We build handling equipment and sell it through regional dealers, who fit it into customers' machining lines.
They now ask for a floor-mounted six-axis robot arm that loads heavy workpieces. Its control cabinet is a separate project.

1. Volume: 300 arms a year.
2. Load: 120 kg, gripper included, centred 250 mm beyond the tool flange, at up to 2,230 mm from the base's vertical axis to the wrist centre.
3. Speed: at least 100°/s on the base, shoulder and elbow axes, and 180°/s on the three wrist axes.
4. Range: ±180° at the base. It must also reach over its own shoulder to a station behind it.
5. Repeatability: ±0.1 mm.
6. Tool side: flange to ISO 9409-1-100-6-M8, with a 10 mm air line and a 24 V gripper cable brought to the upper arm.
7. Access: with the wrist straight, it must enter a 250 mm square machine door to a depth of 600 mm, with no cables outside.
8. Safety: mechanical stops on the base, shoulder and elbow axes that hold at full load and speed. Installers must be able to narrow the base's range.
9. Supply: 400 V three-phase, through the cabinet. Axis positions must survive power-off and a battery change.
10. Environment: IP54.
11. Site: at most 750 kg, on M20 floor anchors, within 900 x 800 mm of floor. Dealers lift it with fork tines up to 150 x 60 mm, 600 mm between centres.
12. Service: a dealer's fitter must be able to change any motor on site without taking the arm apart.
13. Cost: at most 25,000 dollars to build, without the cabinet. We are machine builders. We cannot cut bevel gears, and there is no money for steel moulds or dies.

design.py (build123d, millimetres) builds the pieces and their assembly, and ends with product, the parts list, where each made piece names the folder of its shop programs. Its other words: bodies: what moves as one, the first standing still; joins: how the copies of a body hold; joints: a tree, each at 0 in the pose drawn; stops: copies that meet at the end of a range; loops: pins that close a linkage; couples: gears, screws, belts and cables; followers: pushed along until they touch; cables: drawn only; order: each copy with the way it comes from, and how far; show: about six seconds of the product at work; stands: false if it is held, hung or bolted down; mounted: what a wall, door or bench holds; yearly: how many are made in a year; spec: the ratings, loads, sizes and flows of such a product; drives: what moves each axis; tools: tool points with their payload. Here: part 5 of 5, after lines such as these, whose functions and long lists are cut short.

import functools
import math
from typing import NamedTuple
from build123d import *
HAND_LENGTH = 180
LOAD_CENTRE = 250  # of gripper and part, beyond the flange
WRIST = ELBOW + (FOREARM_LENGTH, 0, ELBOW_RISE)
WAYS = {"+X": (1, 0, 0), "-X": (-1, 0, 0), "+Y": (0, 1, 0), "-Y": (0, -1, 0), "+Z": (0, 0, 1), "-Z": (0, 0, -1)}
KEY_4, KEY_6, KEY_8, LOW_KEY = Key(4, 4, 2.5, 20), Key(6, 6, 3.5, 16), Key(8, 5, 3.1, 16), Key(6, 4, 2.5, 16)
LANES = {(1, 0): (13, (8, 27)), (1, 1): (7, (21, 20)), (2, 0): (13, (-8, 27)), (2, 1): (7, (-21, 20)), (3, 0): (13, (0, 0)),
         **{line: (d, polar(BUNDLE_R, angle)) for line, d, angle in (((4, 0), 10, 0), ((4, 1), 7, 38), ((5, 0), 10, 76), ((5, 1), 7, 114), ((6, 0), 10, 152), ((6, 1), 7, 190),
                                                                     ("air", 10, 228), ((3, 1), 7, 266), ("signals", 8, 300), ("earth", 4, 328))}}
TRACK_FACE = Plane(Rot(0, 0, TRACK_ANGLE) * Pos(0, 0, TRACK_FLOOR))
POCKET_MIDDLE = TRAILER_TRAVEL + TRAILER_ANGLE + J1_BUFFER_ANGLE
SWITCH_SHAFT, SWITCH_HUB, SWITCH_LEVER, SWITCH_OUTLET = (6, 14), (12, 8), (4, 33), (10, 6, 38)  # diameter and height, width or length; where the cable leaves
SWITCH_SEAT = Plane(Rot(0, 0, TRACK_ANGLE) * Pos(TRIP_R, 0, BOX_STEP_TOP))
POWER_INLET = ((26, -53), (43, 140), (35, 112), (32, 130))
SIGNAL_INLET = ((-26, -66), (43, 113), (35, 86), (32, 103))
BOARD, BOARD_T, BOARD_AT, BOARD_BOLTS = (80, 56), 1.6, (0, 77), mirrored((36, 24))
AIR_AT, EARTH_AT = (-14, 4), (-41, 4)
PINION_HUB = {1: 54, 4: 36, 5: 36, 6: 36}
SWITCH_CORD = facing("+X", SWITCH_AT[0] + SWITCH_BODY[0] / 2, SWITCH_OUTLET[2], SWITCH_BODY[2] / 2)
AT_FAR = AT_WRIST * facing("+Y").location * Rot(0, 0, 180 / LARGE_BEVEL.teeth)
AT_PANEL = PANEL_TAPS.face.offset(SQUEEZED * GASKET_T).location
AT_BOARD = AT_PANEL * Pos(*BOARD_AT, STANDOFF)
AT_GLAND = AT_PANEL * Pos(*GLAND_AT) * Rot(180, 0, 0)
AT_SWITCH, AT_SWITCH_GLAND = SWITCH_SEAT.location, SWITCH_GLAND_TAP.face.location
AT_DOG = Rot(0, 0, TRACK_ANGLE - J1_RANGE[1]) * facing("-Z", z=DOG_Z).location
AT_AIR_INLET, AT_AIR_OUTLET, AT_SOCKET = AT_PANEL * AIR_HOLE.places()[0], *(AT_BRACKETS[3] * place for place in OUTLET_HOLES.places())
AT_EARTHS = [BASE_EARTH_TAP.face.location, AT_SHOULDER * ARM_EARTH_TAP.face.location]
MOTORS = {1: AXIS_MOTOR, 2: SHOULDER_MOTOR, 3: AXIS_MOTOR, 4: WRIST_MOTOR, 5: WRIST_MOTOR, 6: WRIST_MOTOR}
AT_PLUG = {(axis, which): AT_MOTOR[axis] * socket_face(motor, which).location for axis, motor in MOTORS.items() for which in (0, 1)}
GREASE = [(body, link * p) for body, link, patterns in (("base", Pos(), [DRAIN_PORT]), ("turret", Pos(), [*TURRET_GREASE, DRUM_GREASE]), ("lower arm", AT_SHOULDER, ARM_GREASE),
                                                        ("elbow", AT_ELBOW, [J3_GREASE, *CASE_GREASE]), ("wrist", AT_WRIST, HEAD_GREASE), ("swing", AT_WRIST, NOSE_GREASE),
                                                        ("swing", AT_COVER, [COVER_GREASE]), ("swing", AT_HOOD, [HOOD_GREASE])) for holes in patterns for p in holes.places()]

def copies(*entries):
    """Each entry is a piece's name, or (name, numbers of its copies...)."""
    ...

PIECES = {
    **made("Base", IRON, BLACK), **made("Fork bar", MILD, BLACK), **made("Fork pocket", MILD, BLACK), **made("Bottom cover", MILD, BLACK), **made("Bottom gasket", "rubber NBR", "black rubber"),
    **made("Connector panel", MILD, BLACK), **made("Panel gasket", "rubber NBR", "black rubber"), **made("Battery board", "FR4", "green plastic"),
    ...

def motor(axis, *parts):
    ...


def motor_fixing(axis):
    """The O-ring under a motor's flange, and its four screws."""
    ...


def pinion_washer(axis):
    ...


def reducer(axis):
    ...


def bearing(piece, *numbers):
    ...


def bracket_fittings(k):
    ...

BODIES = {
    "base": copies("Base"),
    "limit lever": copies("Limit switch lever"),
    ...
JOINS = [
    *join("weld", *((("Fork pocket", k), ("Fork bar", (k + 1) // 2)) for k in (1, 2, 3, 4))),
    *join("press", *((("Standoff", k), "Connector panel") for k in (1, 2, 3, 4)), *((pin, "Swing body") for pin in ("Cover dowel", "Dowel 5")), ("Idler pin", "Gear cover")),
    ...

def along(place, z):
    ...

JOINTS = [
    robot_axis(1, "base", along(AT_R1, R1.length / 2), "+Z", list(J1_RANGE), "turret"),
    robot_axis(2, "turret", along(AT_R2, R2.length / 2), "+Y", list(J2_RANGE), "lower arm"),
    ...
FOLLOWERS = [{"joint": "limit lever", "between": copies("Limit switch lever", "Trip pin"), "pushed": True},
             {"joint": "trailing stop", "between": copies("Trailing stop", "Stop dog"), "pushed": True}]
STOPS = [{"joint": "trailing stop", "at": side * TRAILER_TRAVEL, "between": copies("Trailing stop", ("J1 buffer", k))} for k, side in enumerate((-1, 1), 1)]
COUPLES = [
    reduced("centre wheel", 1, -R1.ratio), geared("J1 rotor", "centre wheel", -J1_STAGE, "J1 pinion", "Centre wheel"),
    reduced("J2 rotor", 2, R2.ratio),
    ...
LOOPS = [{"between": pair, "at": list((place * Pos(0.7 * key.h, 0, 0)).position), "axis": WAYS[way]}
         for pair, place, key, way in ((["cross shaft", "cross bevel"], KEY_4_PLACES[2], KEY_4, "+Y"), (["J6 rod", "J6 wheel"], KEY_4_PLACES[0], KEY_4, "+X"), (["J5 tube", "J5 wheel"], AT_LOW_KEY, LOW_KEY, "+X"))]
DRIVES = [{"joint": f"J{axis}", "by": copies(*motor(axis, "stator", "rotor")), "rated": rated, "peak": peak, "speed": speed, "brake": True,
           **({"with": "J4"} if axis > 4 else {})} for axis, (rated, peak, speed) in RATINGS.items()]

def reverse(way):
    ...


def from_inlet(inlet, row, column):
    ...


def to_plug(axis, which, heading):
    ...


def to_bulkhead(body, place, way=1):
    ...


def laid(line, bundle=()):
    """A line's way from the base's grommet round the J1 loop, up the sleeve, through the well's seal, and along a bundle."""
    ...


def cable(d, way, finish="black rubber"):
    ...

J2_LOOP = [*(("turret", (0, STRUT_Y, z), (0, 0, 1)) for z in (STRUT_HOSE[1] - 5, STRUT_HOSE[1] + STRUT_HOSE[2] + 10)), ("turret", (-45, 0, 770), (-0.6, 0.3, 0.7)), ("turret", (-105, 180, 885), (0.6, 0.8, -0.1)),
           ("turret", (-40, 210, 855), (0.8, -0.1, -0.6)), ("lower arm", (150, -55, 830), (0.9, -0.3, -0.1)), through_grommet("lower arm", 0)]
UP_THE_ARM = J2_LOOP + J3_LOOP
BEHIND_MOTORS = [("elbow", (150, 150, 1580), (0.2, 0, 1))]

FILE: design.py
# Each motor cable: its poles in the inlet, how far it follows the bundle, its own way on, and its heading at the plug.
HARNESS = {
    (1, 0): ((8, 48), [], [("turret", (45, 45, 480), (0.8, 0.6, 0.3)), ("turret", (100, 95, 490), (0.6, 0.8, 0.2))], (0, 1, 0)),
    (1, 1): ((8, 30), [], [("turret", (65, 45, 475), (0.6, 0.5, 0.7)), ("turret", (100, 95, 515), (0.4, 0.7, 0.5))], (0, 1, 0)),
    (2, 0): ((8, 30), [], [("turret", (0, 48, 500), (0.3, 0.2, 0.9)), ("turret", (130, 100, 645), (0.8, 0.55, 0.25))], (1, 0, 0)),
    (2, 1): ((8, 20), [], [("turret", (-22, 44, 490), (0.1, 0.3, 0.9)), ("turret", (20, 56, 610), (0.5, 0.1, 0.85)), ("turret", (130, 140, 668), (0.75, 0.65, 0))], (1, 0, 0)),
    (3, 0): ((-8, 38), UP_THE_ARM, [("elbow", (70, 125, 1535), (-0.9, -0.4, -0.4)), ("elbow", (45, 90, 1490), (0.2, -0.6, -0.8))], (1, 0, 0)),
    (3, 1): ((8, 10), UP_THE_ARM, [("elbow", (105, 155, 1490), (-0.7, -0.1, -0.6)), ("elbow", (95, 145, 1465), (0.1, -0.5, -0.7))], (1, 0, 0)),
    (4, 0): ((-8, 5), UP_THE_ARM, [("elbow", (200, 140, 1580), (0.9, -0.2, 0)), ("elbow", (290, 155, 1565), (1, 0.1, 0.2))], (1, 0, 1)),
    (4, 1): ((8, -10), UP_THE_ARM, [("elbow", (185, 158, 1560), (0.7, 0, 0.7))], (1, 0, 0)),
    (5, 0): ((8, -10), UP_THE_ARM + BEHIND_MOTORS, [("elbow", (265, 180, 1668), (1, 0, 0.2))], (1, 0, 1)),
    (5, 1): ((8, -20), UP_THE_ARM + BEHIND_MOTORS, [], (1, 0, 1)),
    (6, 0): ((-8, -25), UP_THE_ARM + BEHIND_MOTORS, [("elbow", (185, 130, 1755), (0.2, -0.3, 1)), ("elbow", (275, 40, 1822), (0.7, -0.7, 0))], (1, -1, 0)),
    (6, 1): ((8, -30), UP_THE_ARM + BEHIND_MOTORS, [("elbow", (160, 90, 1740), (0, -0.6, 0.8)), ("elbow", (205, -5, 1818), (0.7, -0.7, 0.2))], (1, -1, 0)),
}
EARTH_GREEN = "#7fb800 plastic"
EARTH_END, BATTERY_END = along(AT_PANEL * Pos(*EARTH_AT), -6), along(AT_BOARD * Pos(0, -BOARD[1] / 2), BOARD_T + 3)
CABLES = [
    *(cable(LANES[line][0], [from_inlet((POWER_INLET, SIGNAL_INLET)[line[1]], *poles), *laid(line, bundle), *own, to_plug(*line, heading)]) for line, (poles, bundle, own, heading) in HARNESS.items()),
    cable(LANES["air"][0], [to_bulkhead("base", AT_AIR_INLET, -1), *laid("air", UP_THE_ARM), ("elbow", (140, 55, 1540), (0, -1, 0)), to_bulkhead("elbow", AT_AIR_OUTLET)], "blue plastic"),
    cable(LANES["signals"][0], [from_inlet(SIGNAL_INLET, -8, 30), *laid("signals", UP_THE_ARM), ("elbow", (135, 35, 1515), (0.3, -0.6, -0.8)), to_bulkhead("elbow", AT_SOCKET)]),
    cable(5, [from_inlet(POWER_INLET, -8, 52), ("base", (-300, 0, 85), (0, 0, -1)), ("base", EARTH_END, (-1, 0, 0))], EARTH_GREEN),
    cable(5, [("base", EARTH_END, (1, 0, 0)), ("base", (-270, 55, 85), (0.6, 0.5, 0.6)), ("base", along(AT_EARTHS[0], 7), (0, 0, 1))], EARTH_GREEN),
    cable(LANES["earth"][0], [from_inlet(POWER_INLET, 8, -50), *laid("earth", J2_LOOP), ("lower arm", along(AT_EARTHS[1], 7), (0, -1, 0))], EARTH_GREEN),
    cable(4, [from_inlet(SIGNAL_INLET, 0, 39), ("base", (-295, 5, 72), (0, 1, 0.3)), *(("base", along(AT_GLAND, z), (-1, 0, 0)) for z in (22, -3)), ("base", BATTERY_END, (0, 1, 0))], "red plastic"),
    cable(5, [("base", along(AT_SWITCH * SWITCH_CORD.location, SWITCH_OUTLET[1]), SWITCH_SEAT.x_dir), ("base", along(AT_SWITCH_GLAND * Pos(16, -13), 44), (-0.75, 0.65, 0)),
              *(("base", along(AT_SWITCH_GLAND, z), (0, 0, -1)) for z in (22, -20)), ("base", (-268, 25, 112), (0, -1, -0.3)), *reverse([from_inlet(SIGNAL_INLET, 8, 39)])]),
]


# ================================================================ order of assembly
def first(*entries):
    return {"put": copies(*entries)}


def put(way, travel, *entries):
    return {"put": [name for entry in entries for name in ([entry] if entry[0] == "@" else copies(entry))], "from": WAYS[way] if isinstance(way, str) else way, "travel": travel}


def led(entry, *moves):
    """A piece that comes round a corner; the moves are listed from its place outward."""
    return {"put": copies(entry), "path": [list(move) for move in moves]}


def each(way, travel, *entries):
    return [put(way, travel, entry) for entry in entries]


def group(name, way, travel, *steps):
    """Builds a group aside, and puts it in."""
    return [{"group": name, "steps": list(steps)}, put(way, travel, f"@{name}")]


def stretched(*entries):
    """A rubber ring that is opened over its shoulder, or squeezed into its eye."""
    return {"put": copies(*entries), "in_place": "opened"}


def fit_motor(axis, way, travel):
    """A motor goes in from way, with its pinion if it has one, then takes its screws."""
    ring, fixing = motor_fixing(axis)
    if axis not in PINION_HUB:
        return [put(way, 30, ring), put(way, travel, *motor(axis)), put(way, 60, fixing), put("-Y", 120, f"J{axis} input screw")]
    ahead = {"+": "-", "-": "+"}[way[0]] + way[1]
    return [put(way, 30, ring), *group(f"J{axis} motor", way, travel, first(*motor(axis)), *each(ahead, 100, f"J{axis} pinion", pinion_washer(axis), f"J{axis} pinion screw")), put(way, 60, fixing)]


def plug_in(axis):
    return put(list(Plane(AT_PLUG[axis, 0]).z_dir), 25, ("Power plug", axis), ("Encoder plug", axis))


def tied(*entries):
    return {"put": copies(*entries), "in_place": "tied"}


def hang_bracket(k, way="+Y", travel=100, piece=None, *fittings):
    grommet, tie, fixing = bracket_fittings(k)
    return [*group(f"bracket {k}", way, travel, first(piece or ("Harness bracket", k)), stretched(grommet), *fittings), put(way, 30, fixing), tied(tie)]


def spur_shaft_group(name, k):
    """A spur shaft goes in with both bearings, its shim and its key on it."""
    return group(name, "-Y", 90, first(("Spur shaft", k)), put("+Y", 50, *bearing("Spur bearing", k)), put("-Y", 20, *bearing("Small bearing", k + 2)), put("+Y", 40, ("Shim 12", k + 1)), put("+X", 20, ("Key 4", k + 2)))


PANEL_STEPS = [first("Connector panel"), put("+X", 20, ("Standoff", 1, 2, 3, 4)), put("-X", 40, "Power inlet", "Signal inlet"), put("-X", 40, "Inlet screw"), put("-X", 50, ("Air union", 1)),
               *each("+X", 30, ("Bulkhead nut", 1), "Earth stud", "Cable gland"), *each("-X", 45, "Toothed washer", "Earth nut", "Gland nut", "Battery board", "Board screw", "Battery gasket", "Battery cover",
                     ("Sealing washer", 1, 2, 3, 4), "Battery cover screw")]
TURRET_STEPS = [first("Turret"), put("-Z", 150, "Sleeve seal"),
                *group("J1 reducer", "-Z", 160, first(*reducer(1)), stretched("J1 O-ring"), put("-Z", 20, "Drain O-ring"), *each("+Z", 80, "Centre wheel", "Centre wheel screw"), put("+Z", 30, *bearing("Centre bearing")),
                       *group("sleeve", "-Z", 200, first("Cable sleeve"), stretched("Sleeve O-ring"), put("+Z", 210, "Sleeve liner")), put("-Z", 30, "Sleeve screw")),
                put("-Z", 50, "J1 case screw"), *group("dog", "-Z", 50, first("Stop dog"), put(list(Plane(AT_DOG).x_dir), 30, "Trip pin")), put("-Z", 70, "Dog screw"),
                put("+Z", 130, "Harness hose"), tied("Hose tie"), stretched("Well seal")]
ROD_STEPS = [first("J6 rod"), put("+X", 100, *bearing("Steady bearing")), *each("+X", 100, "Shim 15", "Shaft ring 15"), put("+X", 50, *bearing("Small bearing", 2)), put("+X", 40, ("Shim 12", 1)), put("+Z", 20, ("Key 4", 2))]
BEVEL_SHAFT_STEPS = [first("J5 tube"), put("-X", 30, ("Rod seal", 1)), put("+X", 70, ("Rod seal", 2)), put("+X", 50, *bearing("Bevel bearing")), put("+X", 40, "Shim 35"), put("+Z", 30, ("Key 8", 3)),
                     *group("rod", "+X", 900, *ROD_STEPS), put("+X", 70, "J5 tube bevel"), put("-Z", 20, "Bevel set screw"), *each("+X", 40, ("J6 bevel", 1), ("Shim 12", 5), ("Shaft ring 12", 1)),
                     put("-X", 50, *bearing("Rod bearing"))]
FOREARM_STEPS = [first("Wrist housing"), put("-Y", 20, "Trunnion O-ring"), put("-X", 30, ("Dowel 6", 1)), *group("inner shafts", "+X", 950, *BEVEL_SHAFT_STEPS), put("+X", 30, "End cap"),
                 put("-X", 720, *bearing("Neck bearing")), *each("-X", 720, "Shim 40", "Shaft ring 40", "Neck seal"),
                 *group("J4 reducer", "-X", 720, first(*reducer(4)), stretched("J4 O-ring"), put("+X", 20, "J4 face O-ring")), put("-X", 90, "J4 carrier screw"),
                 *group("outer tube", "-X", 650, first("J4 tube"), *each("-X", 40, "Needle bearing", "Tube seal"), put("+Z", 20, ("Key 8", 2))), put("-Z", 20, "J4 set screw"),
                 *group("forearm casting", "-X", 650, first("Forearm"), stretched("Forearm O-ring"), put("-X", 50, "Root seal")), put("+X", 40, "J4 case screw"),
                 put("-X", 130, *bearing("Root bearing")),
                 led(("Key 8", 1), (0, 0, 4), (-110, 0, 0)), *each("-X", 110, "J4 wheel", "Shaft ring 50", ("Shaft ring 32", 1)),
                 put("+Z", 20, "Low key"), *each("-X", 80, "J5 wheel", ("Shaft ring 32", 2)),
                 led(("Key 4", 1), (0, 0, 3), (-50, 0, 0)), *each("-X", 50, "J6 wheel", ("Shaft ring 12", 5)), put("-X", 20, *bearing("Small bearing", 1))]
# The ear bearing enters its bore first and leads the trunnion into the seal; the cross shaft's bevel is held in mesh through the bore of the J5 reducer while its shaft slides in.
WRIST_STEPS = [*group("swing body", "+X", 200, first("Swing body"), put("+Y", 40, "Ear seal"), put("-Y", 30, "Cover dowel", "Dowel 5")),
               *group("trunnion", "-Y", 90, first("Trunnion"), put("+Y", 50, *bearing("Ear bearing"))), put("-Y", 50, "Trunnion screw"),
               led(("J6 bevel", 2), (2.5, 1.6, 0), (10, 5, 0), (0, 130, 0)), *spur_shaft_group("cross shaft", 1), *each("+Y", 130, ("Shim 12", 6), ("Shaft ring 12", 2)), put("+Y", 50, ("Dowel 6", 2)),
               *group("J5 reducer", "+Y", 110, first(*reducer(5)), stretched("J5 O-ring", "Hood O-ring"), *each("-Y", 40, "J5 face O-ring", "Shim 20"), led("Key 6", Plane(AT_FAR).x_dir * KEY_6.h, (0, -40, 0)), *each("-Y", 40, "J5 input bevel", ("Shim 20", 2), "Shaft ring 20")),
               *each("+Y", 80, "J5 carrier screw", "Reducer hood", "Hood screw"),
               *spur_shaft_group("side shaft", 2), led(("J6 bevel", 3), (0, 26, 0), (90, 0, 0)), *(led(entry, (0, 8, 0), (90, 0, 0)) for entry in (("Shim 12", 7), ("Shaft ring 12", 3))),
               *group("gear cover", "-Y", 50, first("Gear cover"), *each("+Y", 40, "Idler pin", "Cover O-ring", ("Bearing shim", 1, 2)), *group("idler", "+Y", 40, first("Idler"), put("+Y", 20, *bearing("Small bearing", 5))), put("+Y", 30, ("Shaft ring 12", 6))),
               put("-Y", 50, "Cover screw"),
               *group("J6 reducer", "+X", 80, first(*reducer(6)), stretched("J6 O-ring"), put("-X", 40, ("Shim 12", 4)), put("+Z", 20, ("Key 4", 5)), *each("-X", 40, ("J6 bevel", 4), ("Shim 12", 8), ("Shaft ring 12", 4))),
               *each("+X", 40, "J6 case screw", "Small face O-ring"), *group("flange", "+X", 40, first("Tool flange"), put("-X", 20, ("Dowel 6", 3))), put("+X", 40, "Flange screw")]
ARM_STEPS = [first("Lower arm"), *each("+Y", 70, ("Hub O-ring", 1, 2), ("Dowel 8", 2, 3), ("Shoulder buffer", 1, 2), ("Elbow buffer", 1, 2), "Buffer screw")]
ORDER = [
    first("Base"), *hang_bracket(2, "-Z", 170), *hang_bracket(3, "-Z", 170), *each("-Z", 30, ("Toothed washer", 2), ("Earth screw", 1)), put("+Z", 30, ("Dowel 8", 1)),
    {**put("+Z", 40, "Trailing stop"), "turn": {"at": list(TRACK_FACE.origin), "axis": WAYS["+Z"], "angle": math.floor(POCKET_MIDDLE)}},
    *each("+Z", 40, ("J1 buffer", 1, 2), "J1 buffer screw, thread lock"),
    put("+Z", 30, "Limit switch", "Limit switch lever"), *each("+Z", 40, "Switch screw", ("Cable gland", 2)),
    *group("turret", "+Z", 60, *TURRET_STEPS), put("-Z", 70, "J1 carrier screw"), *fit_motor(1, "+Z", 110),
    *group("J2 reducer", "-Y", 160, first(*reducer(2)), stretched("J2 O-ring")), put("-Y", 90, "J2 case screw"), *fit_motor(2, "+Y", 100),
    *group("lower arm", "-Y", 100, *ARM_STEPS), put("-Y", 100, "J2 carrier screw"),
    *group("elbow", "+Y", 60, first("Elbow"), *group("J3 reducer", "-Y", 100, first(*reducer(3)), stretched("J3 O-ring")), put("-Y", 50, "J3 case screw"),
           *hang_bracket(4, "+Y", 100, "Elbow bracket", put("-Z", 40, ("Air union", 2), "Gripper socket"), put("+Z", 30, ("Bulkhead nut", 2, 3))), *fit_motor(3, "+Y", 100), put("+X", 30, ("Dowel 8", 4))),
    put("-Y", 80, "J3 carrier screw"),
    *group("forearm", "+X", 160, *FOREARM_STEPS), put("+X", 60, "Forearm screw"), *WRIST_STEPS,
    *(step for axis in (4, 5, 6) for step in fit_motor(axis, "-X", 120)),
    *hang_bracket(1), *each("+Y", 30, ("Toothed washer", 3), ("Earth screw", 2)), *(plug_in(axis) for axis in MOTORS),
    *(put(list(Plane(place).z_dir), 70, ("Grease plug", k)) for k, (_, place) in enumerate(GREASE, 1)), put("-Y", 60, "Shoulder cap", "Elbow cap"), put("-Y", 60, "Cap screw"),
    *each("+Y", 30, ("Warning plate", 1, 2, 3, 4), ("Warning plate screw", *range(1, 9))), *each("-Y", 30, ("Warning plate", 5), ("Warning plate screw", 9, 10)),
    put("-X", 20, "Panel gasket"), *group("connector panel", "-X", 50, *PANEL_STEPS), put("-X", 30, "Panel screw"), *each("-Z", 30, "Bottom gasket", "Bottom cover", "Bottom screw"),
    *(step for k, way in ((1, "+Y"), (2, "-Y")) for step in group(f"fork {k}", way, 150, first(("Fork bar", k)), put("+Z", 20, ("Fork pocket", 2 * k - 1, 2 * k)))), put("+Z", 60, "Fork screw"),
]

SHOW = [((0, 50, 10, 0, 30, 0), 1.2), ((0, 5, -5, 0, 90, 90), 1), ((-100, -25, 15, 0, 100, 180), 1.4), ((-100, 25, -50, 200, -30, 0), 1.3), ((0, 0, 0, 0, 0, 0), 1.4)]

product = {
    "name": "Six-axis handling robot, 120 kg payload, 2230 mm reach",
    "yearly": 300,
    "pieces": PIECES,
    "bodies": BODIES,
    "joins": JOINS,
    "joints": JOINTS,
    "stops": STOPS,
    "couples": COUPLES,
    "loops": LOOPS,
    "followers": FOLLOWERS,
    "drives": DRIVES,
    "tools": [{"on": "Tool flange-1", "at": list(WRIST + (HAND_LENGTH + LOAD_CENTRE, 0, 0)), "payload_kg": 120}],
    # The cabinet (3 x 400 V, 25 kVA) holds the main switch, 40 A fuses, six servo drives, the 24 V supply and the safety board; its two cables end at the base's inlets.
    # Rail 1: 560 V DC link, 45 A, and 80 A for 3 s. Drives J1 to J3 (17, 26 and 17 A rated, 55 A peak) feed their motors by the inlet's 70 A poles and the 13 mm cables (4 x 4 mm2);
    #   drives J4 to J6 (6 A rated, 16 A peak) by the 10 mm cables (4 x 1.5 mm2).
    # Rail 2: 24 V, 6 A. Each drive's brake output lifts its motor's spring brake (1.2 A or 0.7 A) by the screened pair in the same cable.
    # Rail 3: 5 V, 0.2 A from each drive to its absolute encoder and winding sensor, by the signal inlet and the 7 mm cables, which carry the data back.
    # Rail 4: 3.6 V, 0.3 mA from the battery board (a diode for each cell, 100 ohms against a short), by the red lead to the signal inlet; it keeps the encoders' turn counts while the cabinet is off.
    # Rail 5: 24 V, 3 A for the gripper, with eight inputs and eight outputs, by the signal inlet and the 8 mm cable to the socket on the elbow. Beside it ends the 10 mm air line from the panel.
    # Stop: the buttons on cabinet and pendant, the gate and the enabling switch open two channels on the safety board; these cut all six drives and drop the brakes.
    #   J1's limit switch has a contact in each channel (24 V, 0.1 A), by the 5 mm cable and the signal inlet; the board stays off until it is reset.
    # Earth: 6 mm2 from the power inlet to the stud on the connector panel and on to the base; 4 mm2 to the lower arm; one core in each motor's cable to turret and elbow.
    "cables": CABLES,
    "order": ORDER,
    "show": [{"move": {f"J{axis}": angle for axis, angle in enumerate(pose, 1)}, "seconds": seconds} for pose, seconds in SHOW],
    "stands": False,
    "mounted": ["Base-1"],
    "spec": {"grams": 665000, "volts": 400, "ip": 54, "mates": [["Tool flange-1", "PCD 100"]]},
}
